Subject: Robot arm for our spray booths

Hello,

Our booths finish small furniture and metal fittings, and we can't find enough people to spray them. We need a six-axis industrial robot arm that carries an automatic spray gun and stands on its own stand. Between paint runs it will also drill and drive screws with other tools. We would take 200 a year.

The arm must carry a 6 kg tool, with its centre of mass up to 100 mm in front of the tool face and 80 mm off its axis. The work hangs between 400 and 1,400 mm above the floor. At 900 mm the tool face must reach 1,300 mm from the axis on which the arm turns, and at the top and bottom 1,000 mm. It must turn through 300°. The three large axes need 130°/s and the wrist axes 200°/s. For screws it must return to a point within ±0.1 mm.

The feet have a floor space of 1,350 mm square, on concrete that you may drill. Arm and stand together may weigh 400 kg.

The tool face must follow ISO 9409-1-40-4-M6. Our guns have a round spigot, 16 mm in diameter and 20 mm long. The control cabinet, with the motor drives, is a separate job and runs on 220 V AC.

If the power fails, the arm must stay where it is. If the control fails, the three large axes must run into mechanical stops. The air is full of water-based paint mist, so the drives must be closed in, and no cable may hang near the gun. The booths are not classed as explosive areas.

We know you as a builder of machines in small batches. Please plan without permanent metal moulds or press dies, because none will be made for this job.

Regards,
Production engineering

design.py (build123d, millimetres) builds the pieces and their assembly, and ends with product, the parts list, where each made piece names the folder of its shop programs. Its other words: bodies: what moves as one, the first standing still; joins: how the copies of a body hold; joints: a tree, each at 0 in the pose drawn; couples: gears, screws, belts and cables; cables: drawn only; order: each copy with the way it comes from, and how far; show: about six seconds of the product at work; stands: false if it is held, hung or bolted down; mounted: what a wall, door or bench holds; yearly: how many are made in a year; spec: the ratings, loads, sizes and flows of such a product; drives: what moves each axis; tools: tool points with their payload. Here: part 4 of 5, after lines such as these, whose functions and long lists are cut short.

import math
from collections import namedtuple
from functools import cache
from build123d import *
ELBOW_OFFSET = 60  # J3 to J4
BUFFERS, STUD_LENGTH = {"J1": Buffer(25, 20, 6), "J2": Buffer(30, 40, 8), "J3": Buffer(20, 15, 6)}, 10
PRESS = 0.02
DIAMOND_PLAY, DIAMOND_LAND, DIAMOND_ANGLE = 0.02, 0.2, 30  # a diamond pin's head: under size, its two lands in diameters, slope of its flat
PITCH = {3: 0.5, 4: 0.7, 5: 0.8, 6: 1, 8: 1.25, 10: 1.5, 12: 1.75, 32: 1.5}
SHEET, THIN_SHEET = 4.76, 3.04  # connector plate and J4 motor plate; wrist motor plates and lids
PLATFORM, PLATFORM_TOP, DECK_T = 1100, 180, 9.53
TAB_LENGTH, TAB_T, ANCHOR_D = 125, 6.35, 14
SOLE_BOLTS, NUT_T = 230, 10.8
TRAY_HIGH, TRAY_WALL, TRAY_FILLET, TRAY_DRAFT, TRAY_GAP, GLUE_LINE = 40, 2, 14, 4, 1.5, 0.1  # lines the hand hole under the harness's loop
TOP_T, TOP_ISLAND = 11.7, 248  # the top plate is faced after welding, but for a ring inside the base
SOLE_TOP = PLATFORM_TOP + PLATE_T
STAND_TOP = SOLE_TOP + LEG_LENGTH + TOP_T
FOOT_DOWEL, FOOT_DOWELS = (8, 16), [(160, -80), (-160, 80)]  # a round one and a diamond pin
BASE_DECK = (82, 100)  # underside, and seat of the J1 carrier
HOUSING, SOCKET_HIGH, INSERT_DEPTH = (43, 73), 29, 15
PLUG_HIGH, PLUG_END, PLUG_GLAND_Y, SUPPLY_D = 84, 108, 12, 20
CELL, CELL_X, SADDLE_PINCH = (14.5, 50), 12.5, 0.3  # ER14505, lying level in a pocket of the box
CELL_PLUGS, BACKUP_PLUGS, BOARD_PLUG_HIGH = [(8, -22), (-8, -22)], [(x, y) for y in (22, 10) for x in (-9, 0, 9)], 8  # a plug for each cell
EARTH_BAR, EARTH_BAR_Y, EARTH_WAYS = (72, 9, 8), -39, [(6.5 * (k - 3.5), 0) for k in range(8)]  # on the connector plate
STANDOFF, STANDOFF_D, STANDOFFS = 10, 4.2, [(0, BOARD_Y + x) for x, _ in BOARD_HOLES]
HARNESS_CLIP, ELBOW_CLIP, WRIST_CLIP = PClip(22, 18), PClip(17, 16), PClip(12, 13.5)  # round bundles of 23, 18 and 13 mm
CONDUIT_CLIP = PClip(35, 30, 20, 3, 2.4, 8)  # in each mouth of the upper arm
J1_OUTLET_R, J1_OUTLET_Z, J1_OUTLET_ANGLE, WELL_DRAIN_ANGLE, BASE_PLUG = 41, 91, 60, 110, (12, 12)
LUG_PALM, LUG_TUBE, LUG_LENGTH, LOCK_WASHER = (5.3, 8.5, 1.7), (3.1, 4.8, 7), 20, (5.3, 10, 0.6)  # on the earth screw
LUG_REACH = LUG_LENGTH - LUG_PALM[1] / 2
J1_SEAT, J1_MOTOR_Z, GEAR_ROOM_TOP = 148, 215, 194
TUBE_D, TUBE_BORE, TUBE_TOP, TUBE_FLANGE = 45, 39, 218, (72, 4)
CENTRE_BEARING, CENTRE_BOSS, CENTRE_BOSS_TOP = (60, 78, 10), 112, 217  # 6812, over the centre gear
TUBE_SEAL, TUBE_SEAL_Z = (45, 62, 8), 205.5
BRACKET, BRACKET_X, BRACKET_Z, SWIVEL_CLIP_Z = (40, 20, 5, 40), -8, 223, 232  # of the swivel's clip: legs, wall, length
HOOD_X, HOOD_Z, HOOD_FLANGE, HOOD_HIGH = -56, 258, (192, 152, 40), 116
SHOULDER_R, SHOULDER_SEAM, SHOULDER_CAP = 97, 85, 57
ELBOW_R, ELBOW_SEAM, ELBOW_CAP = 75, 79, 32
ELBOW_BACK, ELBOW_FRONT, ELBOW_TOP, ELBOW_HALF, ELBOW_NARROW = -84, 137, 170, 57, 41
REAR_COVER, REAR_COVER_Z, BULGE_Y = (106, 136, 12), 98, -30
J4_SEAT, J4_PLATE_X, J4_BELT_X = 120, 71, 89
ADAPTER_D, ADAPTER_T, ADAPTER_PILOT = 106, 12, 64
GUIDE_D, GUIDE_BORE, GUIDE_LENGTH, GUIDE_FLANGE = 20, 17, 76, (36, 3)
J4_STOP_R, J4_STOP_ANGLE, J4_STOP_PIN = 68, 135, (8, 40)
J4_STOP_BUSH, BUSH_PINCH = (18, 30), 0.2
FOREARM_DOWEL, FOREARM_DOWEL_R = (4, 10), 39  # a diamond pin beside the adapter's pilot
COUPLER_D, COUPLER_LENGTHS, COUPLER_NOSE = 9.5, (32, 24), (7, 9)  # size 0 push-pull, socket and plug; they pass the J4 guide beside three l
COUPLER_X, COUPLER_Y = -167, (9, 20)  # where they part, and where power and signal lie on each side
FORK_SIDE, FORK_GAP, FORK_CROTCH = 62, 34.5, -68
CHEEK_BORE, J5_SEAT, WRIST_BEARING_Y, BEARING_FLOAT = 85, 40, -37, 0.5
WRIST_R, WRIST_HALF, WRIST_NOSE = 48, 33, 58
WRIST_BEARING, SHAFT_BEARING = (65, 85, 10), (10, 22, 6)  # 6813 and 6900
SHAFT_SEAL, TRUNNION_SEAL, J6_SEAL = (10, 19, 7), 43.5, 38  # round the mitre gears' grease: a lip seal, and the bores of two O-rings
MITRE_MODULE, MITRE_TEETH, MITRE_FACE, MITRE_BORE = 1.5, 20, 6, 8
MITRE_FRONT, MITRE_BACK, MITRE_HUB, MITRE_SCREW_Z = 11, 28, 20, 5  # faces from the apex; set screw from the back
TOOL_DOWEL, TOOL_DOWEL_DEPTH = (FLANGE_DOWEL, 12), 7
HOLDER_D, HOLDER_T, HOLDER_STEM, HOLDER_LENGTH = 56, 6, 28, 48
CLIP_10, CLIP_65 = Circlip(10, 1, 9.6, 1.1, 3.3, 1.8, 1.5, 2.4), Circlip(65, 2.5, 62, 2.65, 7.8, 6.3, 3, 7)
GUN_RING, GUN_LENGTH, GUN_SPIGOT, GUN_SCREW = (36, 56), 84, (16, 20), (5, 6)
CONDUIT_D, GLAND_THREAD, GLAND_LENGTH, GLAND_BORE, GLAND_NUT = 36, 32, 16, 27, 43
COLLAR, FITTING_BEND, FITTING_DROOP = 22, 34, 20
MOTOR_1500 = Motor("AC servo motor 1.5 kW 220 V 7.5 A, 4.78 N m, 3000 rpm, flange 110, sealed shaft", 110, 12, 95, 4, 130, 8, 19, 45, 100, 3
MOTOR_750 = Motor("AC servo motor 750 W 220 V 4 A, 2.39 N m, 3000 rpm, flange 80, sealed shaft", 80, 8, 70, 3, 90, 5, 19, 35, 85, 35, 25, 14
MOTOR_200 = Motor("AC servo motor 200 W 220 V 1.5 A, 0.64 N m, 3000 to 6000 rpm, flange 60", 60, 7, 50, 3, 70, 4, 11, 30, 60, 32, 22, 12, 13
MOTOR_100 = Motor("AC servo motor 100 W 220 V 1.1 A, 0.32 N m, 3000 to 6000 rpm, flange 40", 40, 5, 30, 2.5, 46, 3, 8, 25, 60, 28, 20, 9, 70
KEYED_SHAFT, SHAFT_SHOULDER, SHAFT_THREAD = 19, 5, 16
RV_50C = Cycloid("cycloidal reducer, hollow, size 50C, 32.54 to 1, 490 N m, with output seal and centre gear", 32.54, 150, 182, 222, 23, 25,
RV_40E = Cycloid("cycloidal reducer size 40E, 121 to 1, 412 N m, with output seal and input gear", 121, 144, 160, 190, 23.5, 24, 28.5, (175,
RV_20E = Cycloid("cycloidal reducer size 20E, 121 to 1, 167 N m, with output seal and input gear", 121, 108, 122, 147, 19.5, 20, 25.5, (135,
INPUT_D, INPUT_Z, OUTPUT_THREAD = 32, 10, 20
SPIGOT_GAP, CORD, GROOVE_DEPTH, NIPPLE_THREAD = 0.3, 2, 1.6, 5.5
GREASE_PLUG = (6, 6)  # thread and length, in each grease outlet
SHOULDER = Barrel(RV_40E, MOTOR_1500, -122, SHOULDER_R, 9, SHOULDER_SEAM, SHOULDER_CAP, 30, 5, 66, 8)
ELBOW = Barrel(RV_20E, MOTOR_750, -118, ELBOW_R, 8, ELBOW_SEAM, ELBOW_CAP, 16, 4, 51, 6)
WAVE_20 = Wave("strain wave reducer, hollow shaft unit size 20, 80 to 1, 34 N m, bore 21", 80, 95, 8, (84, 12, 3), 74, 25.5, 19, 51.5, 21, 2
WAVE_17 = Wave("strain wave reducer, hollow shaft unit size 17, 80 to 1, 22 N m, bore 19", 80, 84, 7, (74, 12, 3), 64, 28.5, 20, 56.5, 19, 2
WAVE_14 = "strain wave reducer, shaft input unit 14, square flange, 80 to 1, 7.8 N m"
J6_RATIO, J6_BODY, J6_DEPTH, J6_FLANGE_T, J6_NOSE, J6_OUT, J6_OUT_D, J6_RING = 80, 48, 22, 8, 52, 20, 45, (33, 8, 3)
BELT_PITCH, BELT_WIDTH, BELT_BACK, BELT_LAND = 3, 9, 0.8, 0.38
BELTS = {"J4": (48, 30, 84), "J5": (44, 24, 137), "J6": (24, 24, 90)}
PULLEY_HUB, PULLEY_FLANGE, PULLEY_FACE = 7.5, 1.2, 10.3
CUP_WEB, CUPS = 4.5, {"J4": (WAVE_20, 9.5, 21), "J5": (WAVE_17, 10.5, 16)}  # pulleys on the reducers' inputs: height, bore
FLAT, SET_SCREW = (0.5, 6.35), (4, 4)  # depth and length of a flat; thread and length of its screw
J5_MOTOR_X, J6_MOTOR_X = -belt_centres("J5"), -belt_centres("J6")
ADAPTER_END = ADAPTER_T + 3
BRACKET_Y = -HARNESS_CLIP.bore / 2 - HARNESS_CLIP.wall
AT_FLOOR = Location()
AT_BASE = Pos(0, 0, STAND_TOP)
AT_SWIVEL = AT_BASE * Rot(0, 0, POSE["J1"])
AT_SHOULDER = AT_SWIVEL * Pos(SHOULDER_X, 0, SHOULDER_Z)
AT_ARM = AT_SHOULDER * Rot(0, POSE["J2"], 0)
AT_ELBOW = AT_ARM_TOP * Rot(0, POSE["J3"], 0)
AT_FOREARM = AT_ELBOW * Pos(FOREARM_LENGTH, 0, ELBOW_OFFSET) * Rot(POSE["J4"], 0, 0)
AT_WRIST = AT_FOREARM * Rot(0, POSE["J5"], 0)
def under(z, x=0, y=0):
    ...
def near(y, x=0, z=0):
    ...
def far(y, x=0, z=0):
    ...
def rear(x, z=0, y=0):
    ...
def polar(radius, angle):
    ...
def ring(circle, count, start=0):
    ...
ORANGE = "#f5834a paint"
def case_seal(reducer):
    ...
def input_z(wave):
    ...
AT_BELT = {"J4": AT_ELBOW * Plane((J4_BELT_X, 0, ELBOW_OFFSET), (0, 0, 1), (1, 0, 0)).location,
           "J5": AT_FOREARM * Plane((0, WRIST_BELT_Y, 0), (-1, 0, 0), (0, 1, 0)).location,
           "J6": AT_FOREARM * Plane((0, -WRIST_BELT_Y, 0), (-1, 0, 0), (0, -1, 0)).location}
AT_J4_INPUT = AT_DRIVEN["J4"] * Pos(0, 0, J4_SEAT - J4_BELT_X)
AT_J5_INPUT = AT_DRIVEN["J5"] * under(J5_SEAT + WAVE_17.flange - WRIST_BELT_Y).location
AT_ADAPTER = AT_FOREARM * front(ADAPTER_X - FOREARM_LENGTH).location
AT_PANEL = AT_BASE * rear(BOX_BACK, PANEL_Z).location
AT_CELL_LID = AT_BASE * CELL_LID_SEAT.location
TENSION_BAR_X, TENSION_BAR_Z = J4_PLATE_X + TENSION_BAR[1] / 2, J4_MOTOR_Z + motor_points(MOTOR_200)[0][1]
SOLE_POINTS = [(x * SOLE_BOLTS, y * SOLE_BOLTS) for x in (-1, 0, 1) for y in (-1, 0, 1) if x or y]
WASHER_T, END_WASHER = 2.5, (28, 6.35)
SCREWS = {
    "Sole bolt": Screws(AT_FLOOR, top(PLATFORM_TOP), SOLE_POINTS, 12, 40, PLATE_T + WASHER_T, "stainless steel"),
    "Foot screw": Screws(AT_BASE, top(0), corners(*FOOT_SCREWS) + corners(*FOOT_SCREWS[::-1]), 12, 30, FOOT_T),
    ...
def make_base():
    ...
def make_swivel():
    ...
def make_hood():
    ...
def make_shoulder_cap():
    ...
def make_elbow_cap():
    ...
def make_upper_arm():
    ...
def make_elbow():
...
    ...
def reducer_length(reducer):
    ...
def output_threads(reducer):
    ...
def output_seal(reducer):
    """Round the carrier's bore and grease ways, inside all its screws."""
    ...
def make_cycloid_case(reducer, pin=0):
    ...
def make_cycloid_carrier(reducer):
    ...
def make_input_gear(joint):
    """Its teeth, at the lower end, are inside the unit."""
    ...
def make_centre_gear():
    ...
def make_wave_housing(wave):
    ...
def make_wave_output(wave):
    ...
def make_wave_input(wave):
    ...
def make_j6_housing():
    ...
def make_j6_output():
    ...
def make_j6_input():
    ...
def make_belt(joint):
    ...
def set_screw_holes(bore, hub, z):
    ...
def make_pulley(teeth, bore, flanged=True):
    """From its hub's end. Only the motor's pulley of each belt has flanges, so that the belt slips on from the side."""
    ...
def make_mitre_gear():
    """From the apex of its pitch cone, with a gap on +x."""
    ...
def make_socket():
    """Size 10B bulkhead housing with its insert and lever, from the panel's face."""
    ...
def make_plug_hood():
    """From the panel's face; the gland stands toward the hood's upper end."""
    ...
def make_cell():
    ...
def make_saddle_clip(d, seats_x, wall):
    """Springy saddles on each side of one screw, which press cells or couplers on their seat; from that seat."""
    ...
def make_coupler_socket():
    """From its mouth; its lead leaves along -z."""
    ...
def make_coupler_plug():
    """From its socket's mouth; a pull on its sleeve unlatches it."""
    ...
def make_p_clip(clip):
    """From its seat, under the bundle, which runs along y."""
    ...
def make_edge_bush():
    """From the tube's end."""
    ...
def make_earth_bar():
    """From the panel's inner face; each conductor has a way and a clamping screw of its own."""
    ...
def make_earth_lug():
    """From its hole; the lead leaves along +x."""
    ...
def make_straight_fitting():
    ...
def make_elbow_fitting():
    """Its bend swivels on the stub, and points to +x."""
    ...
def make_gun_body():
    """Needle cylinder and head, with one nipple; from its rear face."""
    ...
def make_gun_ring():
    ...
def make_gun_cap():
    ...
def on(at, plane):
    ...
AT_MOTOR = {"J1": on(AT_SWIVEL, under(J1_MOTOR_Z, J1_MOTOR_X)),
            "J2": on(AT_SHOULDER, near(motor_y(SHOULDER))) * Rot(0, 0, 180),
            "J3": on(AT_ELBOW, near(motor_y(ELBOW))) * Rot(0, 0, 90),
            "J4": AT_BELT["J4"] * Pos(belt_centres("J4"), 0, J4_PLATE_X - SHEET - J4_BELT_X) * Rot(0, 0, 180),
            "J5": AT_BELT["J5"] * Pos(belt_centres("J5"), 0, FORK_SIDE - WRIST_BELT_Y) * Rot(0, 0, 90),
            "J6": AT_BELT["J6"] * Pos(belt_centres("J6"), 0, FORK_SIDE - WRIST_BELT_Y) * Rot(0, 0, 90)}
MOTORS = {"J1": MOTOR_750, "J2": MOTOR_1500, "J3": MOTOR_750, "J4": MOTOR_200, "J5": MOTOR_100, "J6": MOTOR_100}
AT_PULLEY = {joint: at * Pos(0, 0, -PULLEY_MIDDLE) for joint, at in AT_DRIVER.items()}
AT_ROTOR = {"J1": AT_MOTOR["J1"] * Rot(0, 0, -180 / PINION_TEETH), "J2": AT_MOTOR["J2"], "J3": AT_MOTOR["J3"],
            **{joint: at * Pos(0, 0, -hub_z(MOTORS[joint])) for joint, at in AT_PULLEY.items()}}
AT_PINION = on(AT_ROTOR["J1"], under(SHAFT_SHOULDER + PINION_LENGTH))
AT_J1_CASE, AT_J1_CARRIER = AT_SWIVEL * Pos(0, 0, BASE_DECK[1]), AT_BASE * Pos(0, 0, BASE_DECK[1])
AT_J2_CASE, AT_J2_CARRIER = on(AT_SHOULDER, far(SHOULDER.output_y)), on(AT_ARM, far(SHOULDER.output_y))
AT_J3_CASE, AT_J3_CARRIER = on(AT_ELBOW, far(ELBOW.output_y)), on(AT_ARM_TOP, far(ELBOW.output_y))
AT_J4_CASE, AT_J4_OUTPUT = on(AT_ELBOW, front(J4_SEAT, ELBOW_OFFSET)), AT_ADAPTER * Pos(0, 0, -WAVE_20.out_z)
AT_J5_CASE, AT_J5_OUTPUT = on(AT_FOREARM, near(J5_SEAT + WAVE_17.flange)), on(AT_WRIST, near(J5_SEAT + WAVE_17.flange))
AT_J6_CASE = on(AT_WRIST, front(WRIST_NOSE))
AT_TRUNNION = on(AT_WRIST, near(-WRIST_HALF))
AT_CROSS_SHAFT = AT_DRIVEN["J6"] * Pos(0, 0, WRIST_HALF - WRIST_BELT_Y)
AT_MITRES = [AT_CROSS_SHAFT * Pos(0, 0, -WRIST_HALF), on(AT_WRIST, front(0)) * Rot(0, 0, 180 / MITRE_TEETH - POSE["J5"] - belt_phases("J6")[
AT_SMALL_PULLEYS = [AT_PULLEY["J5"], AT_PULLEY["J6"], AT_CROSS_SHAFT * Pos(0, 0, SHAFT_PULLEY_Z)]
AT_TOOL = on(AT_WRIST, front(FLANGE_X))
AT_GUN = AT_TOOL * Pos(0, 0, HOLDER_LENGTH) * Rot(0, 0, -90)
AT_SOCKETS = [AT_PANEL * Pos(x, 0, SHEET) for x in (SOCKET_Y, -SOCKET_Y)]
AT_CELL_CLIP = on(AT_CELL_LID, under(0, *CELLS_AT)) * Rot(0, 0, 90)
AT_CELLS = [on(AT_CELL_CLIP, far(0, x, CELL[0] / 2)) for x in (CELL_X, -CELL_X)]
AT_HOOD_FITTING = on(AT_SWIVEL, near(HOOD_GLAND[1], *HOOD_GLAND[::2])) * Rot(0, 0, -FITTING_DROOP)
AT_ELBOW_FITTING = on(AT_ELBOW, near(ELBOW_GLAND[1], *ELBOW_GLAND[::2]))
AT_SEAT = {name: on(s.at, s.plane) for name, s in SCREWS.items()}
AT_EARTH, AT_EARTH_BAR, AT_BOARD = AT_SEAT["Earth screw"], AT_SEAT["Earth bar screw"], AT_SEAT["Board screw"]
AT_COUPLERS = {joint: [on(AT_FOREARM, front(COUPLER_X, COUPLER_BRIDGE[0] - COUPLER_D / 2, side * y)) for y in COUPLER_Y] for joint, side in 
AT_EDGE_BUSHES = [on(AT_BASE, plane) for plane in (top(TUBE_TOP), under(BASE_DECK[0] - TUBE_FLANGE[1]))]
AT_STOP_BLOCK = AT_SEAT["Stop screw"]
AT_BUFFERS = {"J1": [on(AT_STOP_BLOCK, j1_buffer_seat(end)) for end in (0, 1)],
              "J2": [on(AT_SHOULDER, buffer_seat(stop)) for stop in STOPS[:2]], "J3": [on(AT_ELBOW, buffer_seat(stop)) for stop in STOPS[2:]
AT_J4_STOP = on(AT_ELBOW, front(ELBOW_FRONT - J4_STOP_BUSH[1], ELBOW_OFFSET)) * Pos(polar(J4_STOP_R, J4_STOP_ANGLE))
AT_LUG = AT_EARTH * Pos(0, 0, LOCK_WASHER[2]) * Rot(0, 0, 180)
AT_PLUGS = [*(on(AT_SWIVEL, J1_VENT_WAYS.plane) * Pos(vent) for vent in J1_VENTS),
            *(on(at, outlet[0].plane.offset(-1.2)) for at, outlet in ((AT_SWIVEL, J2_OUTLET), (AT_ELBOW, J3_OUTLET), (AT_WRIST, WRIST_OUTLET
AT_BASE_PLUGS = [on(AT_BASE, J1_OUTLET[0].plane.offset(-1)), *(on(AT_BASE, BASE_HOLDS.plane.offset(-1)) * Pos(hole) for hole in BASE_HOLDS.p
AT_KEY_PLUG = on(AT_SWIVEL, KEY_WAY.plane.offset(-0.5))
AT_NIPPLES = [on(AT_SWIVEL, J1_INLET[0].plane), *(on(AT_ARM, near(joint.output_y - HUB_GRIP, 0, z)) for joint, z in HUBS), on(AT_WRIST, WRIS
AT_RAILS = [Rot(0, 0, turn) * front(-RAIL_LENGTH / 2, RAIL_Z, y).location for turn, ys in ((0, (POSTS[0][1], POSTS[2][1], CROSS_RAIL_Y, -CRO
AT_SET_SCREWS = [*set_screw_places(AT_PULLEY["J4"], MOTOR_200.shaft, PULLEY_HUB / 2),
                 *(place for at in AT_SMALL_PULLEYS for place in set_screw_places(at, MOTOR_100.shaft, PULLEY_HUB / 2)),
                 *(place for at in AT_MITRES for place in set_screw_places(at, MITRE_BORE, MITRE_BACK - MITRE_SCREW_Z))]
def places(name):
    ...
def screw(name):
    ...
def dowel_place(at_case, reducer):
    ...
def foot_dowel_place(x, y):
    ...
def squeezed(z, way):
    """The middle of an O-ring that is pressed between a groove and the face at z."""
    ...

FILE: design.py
if __name__ == "__main__":
    rail, post, foot_plate, leg = make_rail(), make_post(), make_foot_plate(), make_leg()
    washer, nut, standoff, key, nipple = make_ring(13, 24, WASHER_T), make_nut(), make_ring(3, STANDOFF_D, STANDOFF), make_key(), make_grease_nipple()
    socket, plug_hood, cell, set_screw, grease_plug = make_socket(), make_plug_hood(), make_cell(), make_screw("ISO4026", *SET_SCREW), make_screw("ISO4026", *GREASE_PLUG)
    wrist_motor_plate, small_pulley, mitre_gear = make_wrist_motor_plate(), make_pulley(BELTS["J6"][1], MOTOR_100.shaft), make_mitre_gear()
    outer_ring, inner_ring = make_ring(14.4, *SHAFT_BEARING[1:]), make_ring(SHAFT_BEARING[0], 13.8, SHAFT_BEARING[2])
    coupler_socket, coupler_plug = make_coupler_socket(), make_coupler_plug()
    base_plug, edge_bush = make_screw("ISO4026", *BASE_PLUG), make_edge_bush()
    assembly = Compound(children=[
        Pos(0, 0, PLATFORM_TOP - DECK_T) * make_deck(),  # Deck-1
        *[at * rail for at in AT_RAILS],  # Rail
        *[Pos(x, y, TAB_T) * post for x, y in POSTS],  # Post
        *[Pos(x, y, 0) * Rot(0, 0, 180 * (y < 0)) * foot_plate for x, y in POSTS],  # Foot plate
        Pos(0, 0, PLATFORM_TOP) * make_sole_plate(),  # Sole plate-1
        *[Pos(x, y, SOLE_TOP) * leg for x, y in LEGS],  # Leg
        Pos(0, 0, STAND_TOP - TOP_T) * make_top_plate(),  # Top plate-1
        AT_SEAT["Hand lid screw"] * make_hand_lid(),  # Hand lid-1
        AT_BASE * Pos(0, 0, GLUE_LINE - TOP_T) * make_harness_tray(),  # Harness tray-1
        foot_dowel_place(*FOOT_DOWELS[0]) * make_dowel(*FOOT_DOWEL),  # Foot dowel-1
        foot_dowel_place(*FOOT_DOWELS[1]) * make_diamond_pin(*FOOT_DOWEL),  # Foot diamond pin-1
        *[Pos(x, y, SOLE_TOP) * washer for x, y in SOLE_POINTS],  # Sole washer
        *[Pos(x, y, PLATFORM_TOP - DECK_T - NUT_T) * nut for x, y in SOLE_POINTS],  # Sole nut
        AT_BASE * make_base(),  # Base-1
        *[at * base_plug for at in AT_BASE_PLUGS],  # Base plug
        AT_KEY_PLUG * base_plug,  # Access plug-1
        AT_STOP_BLOCK * make_stop_block(),  # Stop block-1
        *[at * make_buffer(*BUFFERS["J1"]) for at in AT_BUFFERS["J1"]],  # J1 buffer
        *[at * make_buffer(*BUFFERS["J2"]) for at in AT_BUFFERS["J2"]],  # J2 buffer
        *[at * make_buffer(*BUFFERS["J3"]) for at in AT_BUFFERS["J3"]],  # J3 buffer
        AT_BASE * Pos(0, 0, BASE_DECK[0]) * make_cable_tube(),  # Cable tube-1
        AT_BASE * Pos(0, 0, BASE_DECK[0] + 0.7 * CORD) * make_o_ring(TUBE_D),  # Tube O-ring-1
        *[at * edge_bush for at in AT_EDGE_BUSHES],  # Edge bush
        *[AT_SEAT[f"{link} clip screw"] * make_p_clip(HARNESS_CLIP) for link in ("Base", "Swivel")],  # Harness clip
        *[AT_SEAT[f"{end} conduit clip screw"] * make_p_clip(CONDUIT_CLIP) for end in ("Lower", "Upper")],  # Conduit clip
        AT_SEAT["Elbow clip screw"] * make_p_clip(ELBOW_CLIP),  # Elbow lead clip-1
        AT_SEAT["Forearm clip screw"] * make_p_clip(WRIST_CLIP),  # Wrist lead clip-1
        AT_SWIVEL * Pos(BRACKET_X, BRACKET_Y, BRACKET_Z) * Rot(0, 0, -90) * make_clip_bracket(),  # Clip bracket-1
        *[power * coupler_socket for power, _ in AT_COUPLERS.values()],  # Power coupler socket
        *[power * coupler_plug for power, _ in AT_COUPLERS.values()],  # Power coupler plug
        *[signal * coupler_socket for _, signal in AT_COUPLERS.values()],  # Signal coupler socket
        *[signal * coupler_plug for _, signal in AT_COUPLERS.values()],  # Signal coupler plug
        AT_SEAT["Coupler clip screw"] * make_saddle_clip(COUPLER_D, COUPLER_Y, SCREWS["Coupler clip screw"].grip),  # Coupler clip-1
        AT_EARTH_BAR * make_earth_bar(),  # Earth bar-1
        AT_LUG * make_earth_lug(),  # Earth lug-1
        AT_EARTH * make_ring(*LOCK_WASHER),  # Earth washer-1
        AT_PANEL * make_connector_plate(),  # Connector plate-1
        AT_SOCKETS[0] * socket,  # Power socket-1
        AT_SOCKETS[0] * plug_hood,  # Power plug-1
        AT_SOCKETS[1] * socket,  # Signal socket-1
        AT_SOCKETS[1] * plug_hood,  # Signal plug-1
        *[on(AT_CELL_LID, under(THIN_SHEET, x, y)) * standoff for x, y in STANDOFFS],  # Standoff
        AT_BOARD * make_battery_board(),  # Battery board-1
        *[at * cell for at in AT_CELLS],  # Cell
        AT_CELL_CLIP * make_saddle_clip(CELL[0], [CELL_X], SCREWS["Clip screw"].grip),  # Cell clip-1
        AT_CELL_LID * make_cell_lid(),  # Cell lid-1
        AT_SWIVEL * make_swivel(),  # Swivel-1
        AT_J1_CASE * make_cycloid_case(RV_50C),  # J1 reducer case-1
        AT_J1_CARRIER * make_cycloid_carrier(RV_50C),  # J1 reducer carrier-1
        AT_J1_CASE * make_centre_gear(),  # J1 reducer centre gear-1
        AT_SWIVEL * Pos(0, 0, GEAR_ROOM_TOP) * make_ring(69.3, *CENTRE_BEARING[1:]),  # Centre bearing outer ring-1
        AT_SWIVEL * Pos(0, 0, GEAR_ROOM_TOP) * make_ring(CENTRE_BEARING[0], 68.7, CENTRE_BEARING[2]),  # Centre bearing inner ring-1
        AT_J1_CASE * squeezed(reducer_length(RV_50C) + SPIGOT_GAP, -1) * make_o_ring(case_seal(RV_50C)),  # J1 case O-ring-1
        AT_J1_CARRIER * squeezed(0, 1) * make_o_ring(output_seal(RV_50C)),  # J1 output O-ring-1
        AT_MOTOR["J1"] * squeezed(0, -1) * make_o_ring(MOTOR_750.pilot + CORD),  # J1 motor O-ring-1
        on(AT_SWIVEL, under(TUBE_SEAL_Z + TUBE_SEAL[2])) * make_shaft_seal(*TUBE_SEAL),  # Tube seal-1
        AT_MOTOR["J1"] * make_stator(MOTOR_750),  # J1 motor stator-1
        AT_ROTOR["J1"] * make_rotor(MOTOR_750),  # J1 motor rotor-1
        AT_MOTOR["J1"] * make_brake(MOTOR_750),  # J1 motor brake-1
        AT_MOTOR["J1"] * make_encoder(MOTOR_750),  # J1 motor encoder-1
        AT_PINION * make_j1_pinion(),  # J1 pinion-1
        on(AT_PINION, under(0)) * make_pinion_washer(),  # Pinion washer-1
        *[on(AT_ROTOR[joint], key_place(MOTORS[joint])) * key for joint in ("J1", "J2", "J3")],  # Key
        *[at * nipple for at in AT_NIPPLES],  # Grease nipple
        *[at * grease_plug for at in AT_PLUGS],  # Grease plug
        AT_SWIVEL * Pos(HOOD_X, 0, HOOD_Z) * make_hood(),  # Hood-1
        AT_SEAT["Hood lid screw"] * make_hood_lid(),  # Hood lid-1
        AT_HOOD_FITTING * make_elbow_fitting(),  # Angled conduit fitting-1
        AT_J2_CASE * make_cycloid_case(RV_40E, SHOULDER.pin),  # J2 reducer case-1
        AT_J2_CARRIER * make_cycloid_carrier(RV_40E),  # J2 reducer carrier-1
        AT_J2_CASE * Rot(0, 0, 180) * make_input_gear(SHOULDER),  # J2 reducer input gear-1
        dowel_place(AT_J2_CASE, RV_40E) * make_diamond_pin(SHOULDER.pin, RV_40E.flange),  # J2 dowel-1
        AT_J2_CASE * squeezed(reducer_length(RV_40E) + SPIGOT_GAP, -1) * make_o_ring(case_seal(RV_40E)),  # J2 case O-ring-1
        AT_J2_CARRIER * squeezed(0, 1) * make_o_ring(output_seal(RV_40E)),  # J2 output O-ring-1
        AT_MOTOR["J2"] * squeezed(0, -1) * make_o_ring(MOTOR_1500.pilot + CORD),  # J2 motor O-ring-1
        AT_MOTOR["J2"] * make_stator(MOTOR_1500),  # J2 motor stator-1
        AT_ROTOR["J2"] * make_rotor(MOTOR_1500),  # J2 motor rotor-1
        AT_MOTOR["J2"] * make_brake(MOTOR_1500),  # J2 motor brake-1
        AT_MOTOR["J2"] * make_encoder(MOTOR_1500),  # J2 motor encoder-1
        on(AT_SHOULDER, far(SHOULDER_SEAM)) * make_shoulder_cap(),  # Shoulder cap-1
        AT_ARM * make_upper_arm(),  # Upper arm-1
        AT_ELBOW * make_elbow(),  # Elbow housing-1
        AT_J3_CASE * make_cycloid_case(RV_20E, ELBOW.pin),  # J3 reducer case-1
        AT_J3_CARRIER * make_cycloid_carrier(RV_20E),  # J3 reducer carrier-1
        AT_J3_CASE * Rot(0, 0, -90) * make_input_gear(ELBOW),  # J3 reducer input gear-1
        dowel_place(AT_J3_CASE, RV_20E) * make_diamond_pin(ELBOW.pin, RV_20E.flange),  # J3 dowel-1
        AT_J3_CASE * squeezed(reducer_length(RV_20E) + SPIGOT_GAP, -1) * make_o_ring(case_seal(RV_20E)),  # J3 case O-ring-1
        AT_J3_CARRIER * squeezed(0, 1) * make_o_ring(output_seal(RV_20E)),  # J3 output O-ring-1
        AT_MOTOR["J3"] * squeezed(0, -1) * make_o_ring(MOTOR_750.pilot + CORD),  # J3 motor O-ring-1
        AT_MOTOR["J3"] * make_stator(MOTOR_750),  # J3 motor stator-1
        AT_ROTOR["J3"] * make_rotor(MOTOR_750),  # J3 motor rotor-1
        AT_MOTOR["J3"] * make_brake(MOTOR_750),  # J3 motor brake-1
        AT_MOTOR["J3"] * make_encoder(MOTOR_750),  # J3 motor encoder-1
        on(AT_ELBOW, far(ELBOW_SEAM)) * make_elbow_cap(),  # Elbow cap-1
        on(AT_ELBOW, rear(ELBOW_BACK, REAR_COVER_Z)) * make_rear_cover(),  # Rear cover-1
        AT_SEAT["Belt lid screw"] * make_belt_lid(),  # Belt lid-1
        AT_ELBOW_FITTING * make_straight_fitting(),  # Straight conduit fitting-1
        AT_MOTOR["J4"] * make_stator(MOTOR_200),  # J4 motor stator-1
        AT_ROTOR["J4"] * make_rotor(MOTOR_200),  # J4 motor rotor-1
        AT_MOTOR["J4"] * make_brake(MOTOR_200),  # J4 motor brake-1
        AT_MOTOR["J4"] * make_encoder(MOTOR_200),  # J4 motor encoder-1
        AT_MOTOR["J4"] * Rot(0, 0, 90) * make_j4_motor_plate(),  # J4 motor plate-1
        AT_ELBOW * Pos(TENSION_BAR_X, 0, TENSION_BAR_Z) * make_tension_bar(),  # Tension bar-1
        AT_PULLEY["J4"] * make_pulley(BELTS["J4"][1], MOTOR_200.shaft),  # J4 motor pulley-1
        AT_BELT["J4"] * make_belt("J4"),  # J4 belt-1
        AT_J4_INPUT * Pos(0, 0, input_z(WAVE_20) - CUP_WEB) * make_j4_pulley(),  # J4 pulley-1
        AT_J4_CASE * make_wave_housing(WAVE_20),  # J4 reducer housing-1
        AT_J4_OUTPUT * make_wave_output(WAVE_20),  # J4 reducer output-1
        AT_J4_INPUT * make_wave_input(WAVE_20),  # J4 reducer input-1
        AT_J4_STOP * make_ring(J4_STOP_PIN[0] - BUSH_PINCH, J4_STOP_BUSH[0] + BUSH_PINCH, J4_STOP_BUSH[1]),  # J4 stop bush-1
        AT_J4_STOP * Pos(0, 0, 1) * make_dowel(*J4_STOP_PIN),  # J4 stop pin-1
        AT_ADAPTER * make_j4_adapter(),  # J4 adapter-1
        AT_SEAT["Dog screw"] * make_j4_dog(),  # J4 dog-1
        AT_ADAPTER * Pos(0, FOREARM_DOWEL_R, ADAPTER_T - FOREARM_DOWEL[1] / 2 - 1) * Rot(0, 0, 90) * make_diamond_pin(*FOREARM_DOWEL),  # Forearm dowel-1
        AT_ADAPTER * Pos(0, 0, ADAPTER_END - GUIDE_LENGTH) * make_guide_tube(),  # Guide tube-1
        AT_FOREARM * make_forearm(),  # Forearm-1
        AT_SEAT["Forearm lid screw"] * make_forearm_lid(),  # Forearm lid-1
        AT_MOTOR["J5"] * make_stator(MOTOR_100),  # J5 motor stator-1
        AT_ROTOR["J5"] * make_rotor(MOTOR_100),  # J5 motor rotor-1
        AT_MOTOR["J5"] * make_brake(MOTOR_100),  # J5 motor brake-1
        AT_MOTOR["J5"] * make_encoder(MOTOR_100),  # J5 motor encoder-1
        AT_MOTOR["J6"] * make_stator(MOTOR_100),  # J6 motor stator-1
        AT_ROTOR["J6"] * make_rotor(MOTOR_100),  # J6 motor rotor-1
        AT_MOTOR["J6"] * make_brake(MOTOR_100),  # J6 motor brake-1
        AT_MOTOR["J6"] * make_encoder(MOTOR_100),  # J6 motor encoder-1
        *[AT_MOTOR[joint] * Rot(0, 0, 90) * wrist_motor_plate for joint in ("J5", "J6")],  # Wrist motor plate
        *[at * small_pulley for at in AT_SMALL_PULLEYS[:2]],  # Small pulley
        AT_SMALL_PULLEYS[2] * make_pulley(BELTS["J6"][0], MITRE_BORE, False),  # Cross shaft pulley-1
        *[at * set_screw for at in AT_SET_SCREWS],  # Set screw
        AT_BELT["J5"] * make_belt("J5"),  # J5 belt-1
        AT_BELT["J6"] * make_belt("J6"),  # J6 belt-1
        AT_J5_INPUT * Pos(0, 0, input_z(WAVE_17) - CUP_WEB) * make_j5_pulley(),  # J5 pulley-1
        AT_J5_CASE * make_wave_housing(WAVE_17),  # J5 reducer housing-1
        AT_J5_OUTPUT * make_wave_output(WAVE_17),  # J5 reducer output-1
        AT_J5_INPUT * make_wave_input(WAVE_17),  # J5 reducer input-1
        on(AT_FOREARM, far(FORK_SIDE)) * make_j5_cover(),  # J5 cover-1
        on(AT_FOREARM, near(-FORK_SIDE)) * make_j6_cover(),  # J6 cover-1
        AT_WRIST * make_wrist(),  # Wrist body-1
        AT_TRUNNION * make_trunnion(),  # Trunnion-1
        AT_TRUNNION * Pos(0, 0, SEAL_GROOVE_Z + SEAL_GROOVE[1] / 2) * make_o_ring(TRUNNION_SEAL),  # Trunnion O-ring-1
        on(AT_TRUNNION, under(SHAFT_SEAL_Z + SHAFT_SEAL[2])) * make_shaft_seal(*SHAFT_SEAL),  # Cross shaft seal-1
        on(AT_FOREARM, near(WRIST_BEARING_Y)) * make_ring(75.3, *WRIST_BEARING[1:]),  # Wrist bearing outer ring-1
        on(AT_WRIST, near(WRIST_BEARING_Y)) * make_ring(WRIST_BEARING[0], 74.7, WRIST_BEARING[2]),  # Wrist bearing inner ring-1
        AT_TRUNNION * Pos(0, 0, CLIP_Z) * make_circlip(CLIP_65),  # Trunnion circlip-1
        AT_CROSS_SHAFT * make_cross_shaft(),  # Cross shaft-1
        *[AT_TRUNNION * Pos(0, 0, z) * outer_ring for z in SHAFT_BEARINGS_Z],  # Shaft bearing outer ring
        *[AT_CROSS_SHAFT * Pos(0, 0, z) * inner_ring for z in SHAFT_BEARINGS_Z],  # Shaft bearing inner ring
        AT_CROSS_SHAFT * Pos(0, 0, SHAFT_CLIP_Z) * make_circlip(CLIP_10),  # Shaft circlip-1
        *[at * mitre_gear for at in AT_MITRES],  # Mitre gear
        AT_J6_CASE * make_j6_housing(),  # J6 reducer housing-1
        AT_J6_CASE * squeezed(-J6_DEPTH - SPIGOT_GAP, 1) * make_o_ring(J6_SEAL),  # J6 case O-ring-1
        AT_J6_CASE * make_j6_output(),  # J6 reducer output-1
        AT_MITRES[1] * Pos(0, 0, WRIST_NOSE) * make_j6_input(),  # J6 reducer input-1
        AT_TOOL * Pos(0, 0, -FLANGE_T) * make_tool_flange(),  # Tool flange-1
        AT_TOOL * Pos(*DOWEL_POINT[0], -TOOL_DOWEL_DEPTH) * make_diamond_pin(*TOOL_DOWEL, PRESS),  # Tool dowel-1
        AT_TOOL * make_gun_holder(),  # Gun holder-1
        on(AT_TOOL, GUN_CLAMP.plane.offset(GUN_SPIGOT[0] / 2 - FLAT[0] + GUN_SCREW[1] - HOLDER_STEM / 2)) * make_screw("ISO4026", *GUN_SCREW),  # Gun screw-1
        AT_GUN * make_gun_body(),  # Spray gun body-1
        AT_GUN * make_gun_ring(),  # Spray gun ring-1
        AT_GUN * make_gun_cap(),  # Spray gun air cap-1
        *[at * screw("Sole bolt") for at in places("Sole bolt")],  # Sole bolt
        *[at * screw("Foot screw") for at in places("Foot screw")],  # Foot screw
        *[at * screw("Hand lid screw") for at in places("Hand lid screw")],  # Hand lid screw
        *[at * screw("Stop screw") for at in places("Stop screw")],  # Stop screw
        *[at * screw("Panel screw") for at in places("Panel screw")],  # Panel screw
        *[at * screw("Socket screw") for at in places("Socket screw")],  # Socket screw
        *[at * screw("Cell lid screw") for at in places("Cell lid screw")],  # Cell lid screw
        *[at * screw("Clip screw") for at in places("Clip screw")],  # Clip screw
        *[at * screw("Earth bar screw") for at in places("Earth bar screw")],  # Earth bar screw
        *[at * screw("Board screw") for at in places("Board screw")],  # Board screw
        *[at * screw("J1 case screw") for at in places("J1 case screw")],  # J1 case screw
        *[at * screw("J1 carrier screw") for at in places("J1 carrier screw")],  # J1 carrier screw
        *[at * screw("Tube screw") for at in places("Tube screw")],  # Tube screw
        *[at * screw("Base clip screw") for at in places("Base clip screw")],  # Base clip screw
        *[at * screw("Swivel clip screw") for at in places("Swivel clip screw")],  # Swivel clip screw
        *[at * screw("Elbow clip screw") for at in places("Elbow clip screw")],  # Elbow clip screw
        *[at * screw("Forearm clip screw") for at in places("Forearm clip screw")],  # Forearm clip screw
        *[at * screw("Lower conduit clip screw") for at in places("Lower conduit clip screw")],  # Lower conduit clip screw
        *[at * screw("Upper conduit clip screw") for at in places("Upper conduit clip screw")],  # Upper conduit clip screw
        *[at * screw("Coupler clip screw") for at in places("Coupler clip screw")],  # Coupler clip screw
        *[at * screw("Forearm lid screw") for at in places("Forearm lid screw")],  # Forearm lid screw
        *[at * screw("Bracket screw") for at in places("Bracket screw")],  # Bracket screw
        *[at * screw("Earth screw") for at in places("Earth screw")],  # Earth screw
        *[at * screw("J1 motor screw") for at in places("J1 motor screw")],  # J1 motor screw
        *[at * screw("Pinion screw") for at in places("Pinion screw")],  # Pinion screw
        *[at * screw("Hood screw") for at in places("Hood screw")],  # Hood screw
        *[at * screw("Hood lid screw") for at in places("Hood lid screw")],  # Hood lid screw
        *[at * screw("J2 case screw") for at in places("J2 case screw")],  # J2 case screw
        *[at * screw("J2 hub screw") for at in places("J2 hub screw")],  # J2 hub screw
        *[at * screw("J2 motor screw") for at in places("J2 motor screw")],  # J2 motor screw
        *[at * screw("J2 gear screw") for at in places("J2 gear screw")],  # J2 gear screw
        *[at * screw("J2 cap screw") for at in places("J2 cap screw")],  # J2 cap screw
        *[at * screw("J3 case screw") for at in places("J3 case screw")],  # J3 case screw
        *[at * screw("J3 hub screw") for at in places("J3 hub screw")],  # J3 hub screw
        *[at * screw("J3 motor screw") for at in places("J3 motor screw")],  # J3 motor screw
        *[at * screw("J3 gear screw") for at in places("J3 gear screw")],  # J3 gear screw
        *[at * screw("J3 cap screw") for at in places("J3 cap screw")],  # J3 cap screw
        *[at * screw("Rear cover screw") for at in places("Rear cover screw")],  # Rear cover screw
        *[at * screw("J4 case screw") for at in places("J4 case screw")],  # J4 case screw
        *[at * screw("J4 pulley screw") for at in places("J4 pulley screw")],  # J4 pulley screw
        *[at * screw("J4 plate screw") for at in places("J4 plate screw")],  # J4 plate screw
        *[at * screw("J4 motor screw") for at in places("J4 motor screw")],  # J4 motor screw
        *[at * screw("Tension bar screw") for at in places("Tension bar screw")],  # Tension bar screw
        *[at * screw("Tension screw") for at in places("Tension screw")],  # Tension screw
        *[at * screw("Belt lid screw") for at in places("Belt lid screw")],  # Belt lid screw
        *[at * screw("Dog screw") for at in places("Dog screw")],  # Dog screw
        *[at * screw("Guide screw") for at in places("Guide screw")],  # Guide screw
        *[at * screw("Adapter screw") for at in places("Adapter screw")],  # Adapter screw
        *[at * screw("Forearm screw") for at in places("Forearm screw")],  # Forearm screw
        *[at * screw("J5 case screw") for at in places("J5 case screw")],  # J5 case screw
        *[at * screw("J5 output screw") for at in places("J5 output screw")],  # J5 output screw
        *[at * screw("J5 pulley screw") for at in places("J5 pulley screw")],  # J5 pulley screw
        *[at * screw("J5 plate screw") for at in places("J5 plate screw")],  # J5 plate screw
        *[at * screw("J6 plate screw") for at in places("J6 plate screw")],  # J6 plate screw
        *[at * screw("J5 motor screw") for at in places("J5 motor screw")],  # J5 motor screw
        *[at * screw("J6 motor screw") for at in places("J6 motor screw")],  # J6 motor screw
        *[at * screw("J5 cover screw") for at in places("J5 cover screw")],  # J5 cover screw
        *[at * screw("J6 cover screw") for at in places("J6 cover screw")],  # J6 cover screw
        *[at * screw("Trunnion screw") for at in places("Trunnion screw")],  # Trunnion screw
        *[at * screw("J6 case screw") for at in places("J6 case screw")],  # J6 case screw
        *[at * screw("Flange screw") for at in places("Flange screw")],  # Flange screw
        *[at * screw("Tool screw") for at in places("Tool screw")],  # Tool screw
    ])

# ---------------------------------------------------------------- cables
# The controller stands in a cabinet of its own and is left out. Its rails, through the two plugs on the base:
#   motor power   311 V DC link from 220 V AC, 16 A; one three-phase drive to a motor, in that motor's power lead
#                 J2 7.5 A (peak 22 A) on 2.5 mm2, three contacts a phase; J1 and J3 4 A (12 A) on 1 mm2, two contacts a phase;
#                 J4 1.5 A (4.5 A), J5 and J6 1.1 A (3.3 A) on 0.5 mm2, one contact a phase; each drive trips on its own overcurrent
#   earth         4 mm2 from the power socket to the earth bar, and on to the base's own screw; from the bar a core in each power lead to its motor,
#                 which is screwed metal to metal into swivel, elbow or forearm; the upper arm carries only sleeved leads in their insulating conduit
#   brakes        24 V DC, 3 A, from the cabinet's supply; one relay output to a brake, by a pair in that motor's power lead
#   encoders      5 V DC, 0.1 A each, from the drives; a supply pair and an RS-485 pair in each encoder lead, to that drive's input
#   back-up       3.6 V, 0.5 mA, from the two cells through the battery board's fuses and diodes to its six plugs; from each a third pair in that encoder's lead
# The stop buttons are on the cabinet and its pendant. Their two channels open the drives' contactors and drop the brake relays.
# A lead is no jacketed cable, but loose fine-stranded ETFE cores (2.4, 1.6 and 1.2 mm; signals 0.9 mm) in a braided screen and sleeve, made for 360 degrees of twist a metre.
# Clips grip the harness on both sides of J1 and of J4, with 0.6 and 0.5 m free between them. The elbow's takes all eight leads, so that no plug takes the flexing of J2 and J3.
# The conduit is clamped in both mouths of the upper arm. The harness is made up and tested on the bench; the wrist motors' flying leads are coupled to it in the forearm.
# The gun's air and paint hoses belong to the spraying plant, and are not fitted.

Station = namedtuple("Station", "body point heading")


def station(body, at, local, heading):
    origin = (at * Pos(*local)).position
    return Station(body, origin, ((at * Pos(*local) * Pos(*heading)).position - origin).normalized())


def in_bundle(harness, radius, angle):
    """A lead's way along the harness, at one place in its section, without twist."""
    side, way_of_lead = Vector(Z).cross(harness[0].heading).normalized(), []
    for before, here in zip([harness[0], *harness], harness):
        if here is not before:
            chord = (here.point - before.point).normalized()
            side, heading = (v - chord * 2 * v.dot(chord) for v in (side, before.heading))
            turn = here.heading - heading
            side -= turn * 2 * side.dot(turn) / turn.dot(turn)
        u, v = polar(radius, angle)
        way_of_lead.append(here._replace(point=here.point + side * u + here.heading.cross(side) * v))
    return way_of_lead


def at_plug(joint, encoder, body, heading):
    """Where a lead, running that way in the motor's frame, enters its plug."""
    motor = MOTORS[joint]
    return station(body, AT_MOTOR[joint], plug_place(motor, encoder) - Vector(heading) * 0.45 * motor.plug, heading)


X, Y, Z = (1, 0, 0), (0, 1, 0), (0, 0, 1)
NX, NY, NZ = (-1, 0, 0), (0, -1, 0), (0, 0, -1)
SLACK_Z = TRAY_WALL - TOP_T + HARNESS_CLIP.bore / 2 + 1  # the J1 loop lies on the tray's floor
SLEEVE_START = 34  # behind its socket, where a lead takes in its earth core or its back-up pair
EARTH, EARTH_CORES, PAIR_D = "#8fbf2a plastic", (1.6, 2.4, 1.6, 1.2, 1.2, 1.2), 1.8


def stations(body, at, *spots):
    return [station(body, at, *spot) for spot in spots]


def in_clip(body, link, clip, sense):
    """Straight through that link's clip, along its y or against it."""
    return stations(body, AT_SEAT[f"{link} clip screw"], *(((0, end * sense * clip.wide / 2, clip.bore / 2 + clip.wall), (0, sense, 0)) for end in (-1, 1)))


RISER = [*in_clip("frame", "Base", HARNESS_CLIP, 1),
         *stations("frame", AT_BASE, ((-36, -36, 34), (0.55, -0.65, -0.55)), ((36, -76, SLACK_Z), X), ((96, -20, SLACK_Z), Y),
                   ((50, 22, SLACK_Z), (-1, -0.3, 0)), ((0, 0, 62), Z)),
         *in_clip("swivel", "Swivel", HARNESS_CLIP, 1)]
IN_HOOD = stations("swivel", AT_HOOD_FITTING, ((0, 0, -GLAND_LENGTH), Z), ((0, 0, 6), Z), ((FITTING_BEND, 0, FITTING_BEND + 6), X))
CONDUIT = [station("swivel", AT_HOOD_FITTING, (FITTING_BEND + COLLAR, 0, FITTING_BEND + 6), X), station("swivel", AT_SWIVEL, (90, -163, 273), (0.65, -0.95, 0.3)),
           station("arm", AT_ARM, (-26, -207, -12), (0.15, 0, 1)), *in_clip("arm", "Lower conduit", CONDUIT_CLIP, -1),
           station("arm", AT_ARM, (0, -146, 195), Z), station("arm", AT_ARM, (0, -146, 400), Z), *in_clip("arm", "Upper conduit", CONDUIT_CLIP, -1),
           station("arm", AT_ARM, (0, -223, 612), (0, 0.05, 1)), station("elbow", AT_ELBOW_FITTING, (0, 0, COLLAR + 6), NZ)]
TO_ELBOW = [*IN_HOOD, *CONDUIT, station("elbow", AT_ELBOW_FITTING, (0, 0, 4 - GLAND_LENGTH), NZ),
            *stations("elbow", AT_ELBOW, ((-28, -38, 103), (-0.85, 0.05, -1)), ((-69, -31, 71), (-1, 0.05, -0.2))), *in_clip("elbow", "Elbow", ELBOW_CLIP, -1)]
TO_WRIST = [*TO_ELBOW, *stations("elbow", AT_ELBOW, ((-58, 37, 69), (1, 0.2, 0.05)), ((-21, 12, 62), (-0.05, -1, 0)), ((14, -32, 55), (1, 0.1, 0.05)), ((J4_PLATE_X, 0, ELBOW_OFFSET), X)),
            station("forearm", AT_FOREARM, (-330, 0, 0), X), *in_clip("forearm", "Forearm", WRIST_CLIP, 1)]
# For each motor: the body and the way into its plugs, and its power and encoder leads: diameter; radius and angle in the riser, in the conduit, and in the wrist's bundle
LEADS = {"J1": ("swivel", (NZ, NZ), [7, (7.9, 268)], [5, (8.9, 226)]),
         "J2": ("swivel", (NZ, NZ), [8.5, (7.1, 145)], [5, (8.9, 193)]),
         "J3": ("elbow", (NZ, NZ), [7, (7.9, 22), (0, 0)], [5, (8.9, 341), (6.2, 0)]),
         "J4": ("elbow", (Z, NY), [5.5, (3.9, 325), (6.2, 103)], [5, (8.9, 97), (6.2, 257)]),
         "J5": ("forearm", (NY, NY), [5.5, (3, 220), (6.2, 206), (3.7, 225)], [5, (8.9, 64), (6.2, 309), (3.7, 315)]),
         "J6": ("forearm", (Y, Y), [5.5, (3, 69), (6.2, 51), (3.7, 45)], [5, (8.9, 308), (6.2, 154), (3.7, 135)])}


def branch(joint, encoder):
    """From the harness, or from its coupler, to just before the motor."""
    if joint == "J2":
        y, loop = (10, [((-34, 18, 277), (-0.75, 1, 0.15)), ((-28, 51, 263), (0.65, 0.2, -1))]) if encoder else (0, [((-30, 11, 292), (-1, 0.7, 0.35)), ((-41, 51, 258), (0.8, 0.05, -1))])
        return stations("swivel", AT_SWIVEL, *loop, ((27, y + 44, 230), (1, -0.1, -0.2)), ((62, y + 36, 232), (1, -0.4, 0.35)), ((93, y + 22, 272), (0.2, -0.2, 1)), ((101, 20 - y, 320), (0.12, 0.2, 1)))
    if joint == "J3":
        return stations("elbow", AT_ELBOW, ((-71, 29, 67), (1, 0, -0.2)), ((-21 if encoder else -34, 29, 54), (1, 0.1, -0.3)))
    if joint == "J4":
        return stations("elbow", AT_ELBOW, ((-69 if encoder else -72, 26, 77), (1, -0.15, 0.3)))
    if joint == "J5":
        return stations("forearm", AT_FOREARM, ((J5_MOTOR_X + 32, -28 if encoder else -10, 0), (0, -0.3 * encoder, 1)))
    return []


def cable(d, finish, through):
    return {"d": d, "finish": finish, "through": [[s.body, list(s.point), list(s.heading)] for s in through]}


def from_socket(k, encoder):
    """A lead's contacts, and the start of its sleeve."""
    x, y, inward = 10 * (k % 3) - 10, 9 * (k // 3) - 15, 1 if encoder else -1
    return stations("frame", AT_SOCKETS[encoder], ((x, y, -INSERT_DEPTH), NZ), ((x + 9 * inward, y - 3, -INSERT_DEPTH - SLEEVE_START), (0.65 * inward, -0.15, -1)))


def to_motor(joint, encoder):
    body, headings, *_ = LEADS[joint]
    return [*branch(joint, encoder), at_plug(joint, encoder, body, headings[encoder])]


def lead_way(k, joint, encoder):
    """From the base to a motor's plug, or to a coupler in the forearm."""
    _, in_riser, *spots = LEADS[joint][2 + encoder]
    onward = []
    for harness, spot in zip((TO_ELBOW, TO_WRIST), spots):
        onward += in_bundle(harness, *spot)[len(onward):]
    end = [station("forearm", AT_COUPLERS[joint][encoder], (0, 0, -COUPLER_LENGTHS[0]), Z)] if joint in AT_COUPLERS else to_motor(joint, encoder)
    return [*from_socket(k, encoder), *in_bundle(RISER, *in_riser), *onward, *end]


def motor_lead(joint, encoder, through):
    return cable(LEADS[joint][2 + encoder][0], "#2f7d3a plastic" if encoder else "#d96a1b plastic", through)


def flying_lead(joint, encoder):
    """A wrist motor's own lead, from its coupler; it comes out with the motor."""
    return motor_lead(joint, encoder, [station("forearm", AT_COUPLERS[joint][encoder], (0, 0, COUPLER_LENGTHS[1]), Z), *to_motor(joint, encoder)])


def in_sleeve(start, k, joint, encoder):
    """A core's way from its terminal across the connector box, and on inside that lead's sleeve."""
    _, entry, *onward = lead_way(k, joint, encoder)
    across = entry.point - start[-1].point
    return [*start, Station("frame", entry.point - across / 2, Vector(0, across.Y, across.Z).normalized()), entry, *onward]


def from_board(k):
    """A back-up pair's loop on the box's floor, which lets the lid be laid on the foot."""
    z = 42 + 2 * k
    return [station("frame", AT_BOARD, (*BACKUP_PLUGS[k], BOARD_PLUG_HIGH), Z), *stations("frame", AT_BASE, ((-148, -18, z), NY), ((-170, -40, z), NX), ((-192, -18, z), Y))]


def from_bar(k):
    return stations("frame", AT_EARTH_BAR, *(((*EARTH_WAYS[k], z), Z) for z in (1, EARTH_BAR[2])))


def cell_lead(at, plug):
    end = Station("frame", at.position + Vector(NX) * CELL[1] / 2, Vector(NX))
    return cable(PAIR_D, "red plastic", [end, *stations("frame", Pos(end.point), ((-6, -6, -1), (0, -1, -0.3)), ((-3, -14, -12), (0.2, 0, -1))), station("frame", AT_BOARD, (*plug, BOARD_PLUG_HIGH), NZ)])


def supply_cable(at, *hanging):
    return cable(SUPPLY_D, "black rubber", [station("frame", at, (0, PLUG_GLAND_Y, PLUG_END), Z), *stations("frame", AT_FLOOR, *hanging)])


CABLES = [
    *(motor_lead(joint, encoder, lead_way(k, joint, encoder)) for k, joint in enumerate(LEADS) for encoder in (False, True)),
    *(flying_lead(joint, encoder) for joint in AT_COUPLERS for encoder in (False, True)),
    cable(CONDUIT_D, "black plastic", CONDUIT),
    cable(3.5, EARTH, from_bar(7) + stations("frame", AT_SOCKETS[0], ((-4, -32, -INSERT_DEPTH - 15), (1, 0.55, 0)), ((10, -24, -INSERT_DEPTH), Z))),
    cable(3.5, EARTH, from_bar(6) + [station("frame", AT_LUG, (LUG_REACH, 0, LUG_TUBE[1] / 2), NX)]),
    *(cable(EARTH_CORES[k], EARTH, in_sleeve(from_bar(5 - k), k, joint, False)) for k, joint in enumerate(LEADS)),
    *(cable(PAIR_D, "red plastic", in_sleeve(from_board(k), k, joint, True)) for k, joint in enumerate(LEADS)),
    *(cell_lead(at, plug) for at, plug in zip(AT_CELLS, CELL_PLUGS)),
    supply_cable(AT_SOCKETS[0], ((-378, -44, 600), (-0.3, -0.08, -1)), ((-425, -60, 437), (-0.33, -0.1, -1)), ((-540, -90, 230), (-0.6, -0.12, -1)), ((-760, -120, SUPPLY_D / 2), (-1, -0.1, 0))),
    supply_cable(AT_SOCKETS[1], ((-470, 24, 596), (-1, -0.16, -0.9)), ((-560, 0, 448), (-0.5, -0.16, -1)), ((-635, -24, 290), (-0.4, -0.12, -1)), ((-820, -60, SUPPLY_D / 2), (-1, -0.1, 0))),
]


# ---------------------------------------------------------------- the product

def point(at, *local):
    return list((at * Pos(*local or (0, 0, 0))).position)


def way(at, *local):
    return list((Vector(point(at, *local or (0, 0, 1))) - at.position).normalized())


def copies(name, *numbers):
    return [f"{name}-{k}" for k in numbers]


def screws(*names):
    return [f"{name}-{k + 1}" for name in names for k in range(len(SCREWS[name].points))]


def ones(*names):
    return [f"{name}-1" for name in names]


def motor_case(joint):
    return ones(*(f"{joint} motor {part}" for part in ("stator", "brake", "encoder")))


def made(material, finish, *names):
    return {name: {"folder": name.lower().replace(" ", "_"), "material": material, "finish": finish} for name in names}


def bought(name, material, finish, grams, threads=None):
    return {"bought": name, "material": material, "finish": finish, "grams": round(grams, 1), **({"threads": threads} if threads else {})}


def tapped_at(m, points, first, last, male=False):
    return [{"male": male, "d": m, "pitch": PITCH[m], "from": [x, y, first], "to": [x, y, last]} for x, y in points]


def set_screw_threads(bore, hub, z):
    return [{"male": False, "d": SET_SCREW[0], "pitch": PITCH[SET_SCREW[0]], "from": list(plane.offset(skin).origin), "to": list(plane.offset(bore / 2).origin)} for plane, _, skin in set_screw_holes(bore, hub, z)]


def motor_pieces(joint):
    motor = MOTORS[joint]
    name, end = motor.name + ", with 24 V brake and absolute encoder" + ", flying leads" * (joint in AT_COUPLERS), motor.shaft_length
    return {f"{joint} motor stator": bought(name, "steel", "black paint", 0.55 * motor.grams),
            f"{joint} motor rotor": bought(name, "steel", "bright steel", 0.22 * motor.grams, motor.shaft == KEYED_SHAFT and tapped_at(6, [(0, 0)], end, end - SHAFT_THREAD)),
            f"{joint} motor brake": bought(name, "steel", "dark grey paint", 0.18 * motor.grams),
            f"{joint} motor encoder": bought(name, "PBT-GF30", "#a02020 plastic", 0.05 * motor.grams)}


def cycloid_pieces(joint, reducer, gear, share):
    return {f"{joint} reducer case": bought(reducer.name, "alloy steel", ORANGE, 0.4 * reducer.grams),
            f"{joint} reducer carrier": bought(reducer.name, "alloy steel", "grey steel", (0.6 - share) * reducer.grams, tapped_at(reducer.rings[0][2], output_threads(reducer), 0, OUTPUT_THREAD)),
            f"{joint} reducer {gear}": bought(reducer.name, "alloy steel", "bright steel", share * reducer.grams),
            **{f"{joint} {seat} O-ring": {"bought": f"ORING {bore}x{CORD}"} for seat, bore in (("case", case_seal(reducer)), ("output", output_seal(reducer)), ("motor", MOTORS[joint].pilot + CORD))}}


def wave_pieces(joint, wave):
    circle, count, m = wave.out_ring
    return {f"{joint} reducer housing": bought(wave.name, "alloy steel", "grey steel", 0.7 * wave.grams),
            f"{joint} reducer output": bought(wave.name, "bearing steel", "bright steel", 0.22 * wave.grams, tapped_at(m, ring(circle, count), wave.out_z, wave.out_z - 2 * m)),
            f"{joint} reducer input": bought(wave.name, "alloy steel", "bright steel", 0.08 * wave.grams, tapped_at(3, ring(wave.in_pcd, 6), input_z(wave), input_z(wave) + 5))}


def pulley_piece(teeth, bore, grams, kind="flanged"):
    return bought(f"timing pulley HTD 3M, {teeth} teeth, 9 mm belt, bore {bore}, {kind}", "aluminium 6061", "aluminium", grams, set_screw_threads(bore, bore + 8, PULLEY_HUB / 2))


def buffer_piece(d, length, m):
    return bought(f"stop buffer {d} x {length}, polyurethane 95 Shore A, stud M{m} x {STUD_LENGTH}", "polyurethane rubber", "black rubber", 9 + 0.001 * d * d * length, tapped_at(m, [(0, 0)], 0, -STUD_LENGTH, True))


def clip_piece(clip, grams):
    return bought(f"rubber-lined steel loop clamp for {clip.bore} mm, {clip.wide} wide, M{clip.screw} hole at {clip.reach}", "zinc steel", "black rubber", grams)


def hard_pin(d, length):
    return bought(f"hardened dowel pin {d} m6 x {length}, steel, ISO 8734", "hardened steel, 60 HRC", "blackened steel", 0.00617 * d * d * length)


def diamond_pin(d, length, fit="m6"):
    return bought(f"diamond locating pin, shank {d} {fit}, head {d - DIAMOND_PLAY:g}, {length} long, hardened steel", "hardened steel, 60 HRC", "bright steel", 0.005 * d * d * length)


def connector(use):
    name = f"heavy-duty connector set size 10B, 42 poles + earth, 250 V 10 A, keyed for {use.lower()}, with locking lever"
    return {f"{use} socket": bought(name, "aluminium", "#a9adb0 paint", 190), f"{use} plug": bought(name, "aluminium", "#a9adb0 paint", 260)}


def coupler(use, poles):
    name = f"push-pull cable coupler size 0, {COUPLER_D} mm, keyed for {use.lower()}, {poles}"
    return {f"{use} coupler socket": bought(name, "brass", "chrome", 8), f"{use} coupler plug": bought(name, "brass", "chrome", 8)}


GUN = "automatic air spray gun, 1.0 nozzle, 16 mm spigot"
WRIST_BEARING_NAME = "thin section bearing 6813-2RS, 65 x 85 x 10, 11.9 kN"
CENTRE_BEARING_NAME = "thin section bearing 6812, 60 x 78 x 10, 11.4 kN"
SHAFT_BEARING_NAME = "ball bearing 6900-2RS, 10 x 22 x 6, 2.7 kN"
FITTING_THREAD = [{"male": True, "d": GLAND_THREAD, "pitch": PITCH[GLAND_THREAD], "from": [0, 0, 0], "to": [0, 0, -GLAND_LENGTH]}]
PIECES = {
    **made("mild steel S235", ORANGE, "Deck", "Rail", "Post", "Foot plate", "Sole plate", "Leg", "Top plate", "Hand lid", "Cell lid", "Hood lid", "Belt lid", "Forearm lid", "Stop block"),
    **made("alloy steel 42CrMo4", "blackened steel", "J4 dog"),
    **made("cast iron", ORANGE, "Base"),
    **made("ductile iron", ORANGE, "Swivel", "Upper arm"),
    # Elbow housing, forearm and wrist body come from the foundry heat-treated to T6; that step is not listed
    **made("aluminium A356", ORANGE, "Hood", "Shoulder cap", "Elbow housing", "Elbow cap", "Rear cover", "Forearm", "J5 cover", "J6 cover", "Wrist body"),
    **made("mild steel S235", "dark grey paint", "Connector plate"),
    **made("mild steel S235", "zinc steel", "J4 motor plate", "Wrist motor plate", "Clip bracket", "Tension bar"),
    **made("mild steel S235", "blackened steel", "Pinion washer"),
    **made("steel C45", "blackened steel", "Cable tube", "Cross shaft"),
    **made("case-hardening steel 16MnCr5", "steel", "J1 pinion"),
    **made("aluminium 6061-T6", ORANGE, "J4 adapter"),
    **made("aluminium 6061-T6", "aluminium", "J4 pulley", "J5 pulley", "Gun holder"),
    **made("acetal (POM)", "white plastic", "Guide tube"),
    **made("ABS", "black plastic", "Harness tray"),
    **made("aluminium 7075-T6", "aluminium", "Trunnion"),
    **made("stainless steel 304", "stainless steel", "Tool flange"),
    **made("FR4", "green plastic", "Battery board"),
    **{name: entry for joint in MOTORS for name, entry in motor_pieces(joint).items()},
    **cycloid_pieces("J1", RV_50C, "centre gear", 0.11), **cycloid_pieces("J2", RV_40E, "input gear", 0.03), **cycloid_pieces("J3", RV_20E, "input gear", 0.04),
    **wave_pieces("J4", WAVE_20), **wave_pieces("J5", WAVE_17),
    "J6 reducer housing": bought(WAVE_14, "alloy steel", ORANGE, 400),
    "J6 reducer output": bought(WAVE_14, "bearing steel", "bright steel", 130, tapped_at(3, SCREWS["Flange screw"].points, J6_OUT, J6_OUT - 6)),
    "J6 reducer input": bought(WAVE_14, "alloy steel", "bright steel", 40),
    **{f"{joint} belt": {**bought(f"timing belt HTD 3M, {BELT_WIDTH} wide, endless, {teeth * BELT_PITCH} long, {teeth} teeth", "rubber", "black rubber", 0.06 * teeth), "flexible": True} for joint, (_, _, teeth) in BELTS.items()},
    "J4 motor pulley": pulley_piece(BELTS["J4"][1], MOTOR_200.shaft, 22),
    "Small pulley": pulley_piece(BELTS["J6"][1], MOTOR_100.shaft, 14),
    "Cross shaft pulley": pulley_piece(BELTS["J6"][0], MITRE_BORE, 13, "without flanges"),
    "Mitre gear": bought(f"mitre gear, module {MITRE_MODULE}, {MITRE_TEETH} teeth, bore {MITRE_BORE}, hardened", "alloy steel", "blackened steel", 45, set_screw_threads(MITRE_BORE, MITRE_HUB, MITRE_BACK - MITRE_SCREW_Z)),
    "Wrist bearing outer ring": bought(WRIST_BEARING_NAME, "bearing steel", "ground steel", 70),
    "Wrist bearing inner ring": bought(WRIST_BEARING_NAME, "bearing steel", "ground steel", 60),
    "Centre bearing outer ring": bought(CENTRE_BEARING_NAME, "bearing steel", "ground steel", 58),
    "Centre bearing inner ring": bought(CENTRE_BEARING_NAME, "bearing steel", "ground steel", 48),
    "Shaft bearing outer ring": bought(SHAFT_BEARING_NAME, "bearing steel", "ground steel", 6.5),
    "Shaft bearing inner ring": bought(SHAFT_BEARING_NAME, "bearing steel", "ground steel", 3),
    "Trunnion circlip": bought("shaft circlip DIN 471 65 x 2.5, groove 62 x 2.65", "spring steel", "blackened spring steel", 20),
    "Shaft circlip": bought("shaft circlip DIN 471 10 x 1, groove 9.6 x 1.1", "spring steel", "blackened spring steel", 0.4),
    "Tube seal": bought("rotary shaft seal 45 x 62 x 8, type A, nbr", "rubber", "black rubber", 25),
    "Cross shaft seal": bought("rotary shaft seal 10 x 19 x 7, type A, nbr", "rubber", "black rubber", 3),
    "Trunnion O-ring": {"bought": f"ORING {TRUNNION_SEAL}x{CORD}"},
    "J6 case O-ring": {"bought": f"ORING {J6_SEAL}x{CORD}"},
    "Key": bought("parallel key DIN6885 A 6 x 6 x 20, steel C45", "steel C45", "bright steel", 5.3),
    "Tube O-ring": {"bought": f"ORING {TUBE_D}x{CORD}"},
    "Grease plug": {"bought": "ISO4026 M{}x{}".format(*GREASE_PLUG), "finish": "stainless steel"},
    **{name: {"bought": "ISO4026 M{}x{}".format(*BASE_PLUG), "finish": "stainless steel"} for name in ("Base plug", "Access plug")},
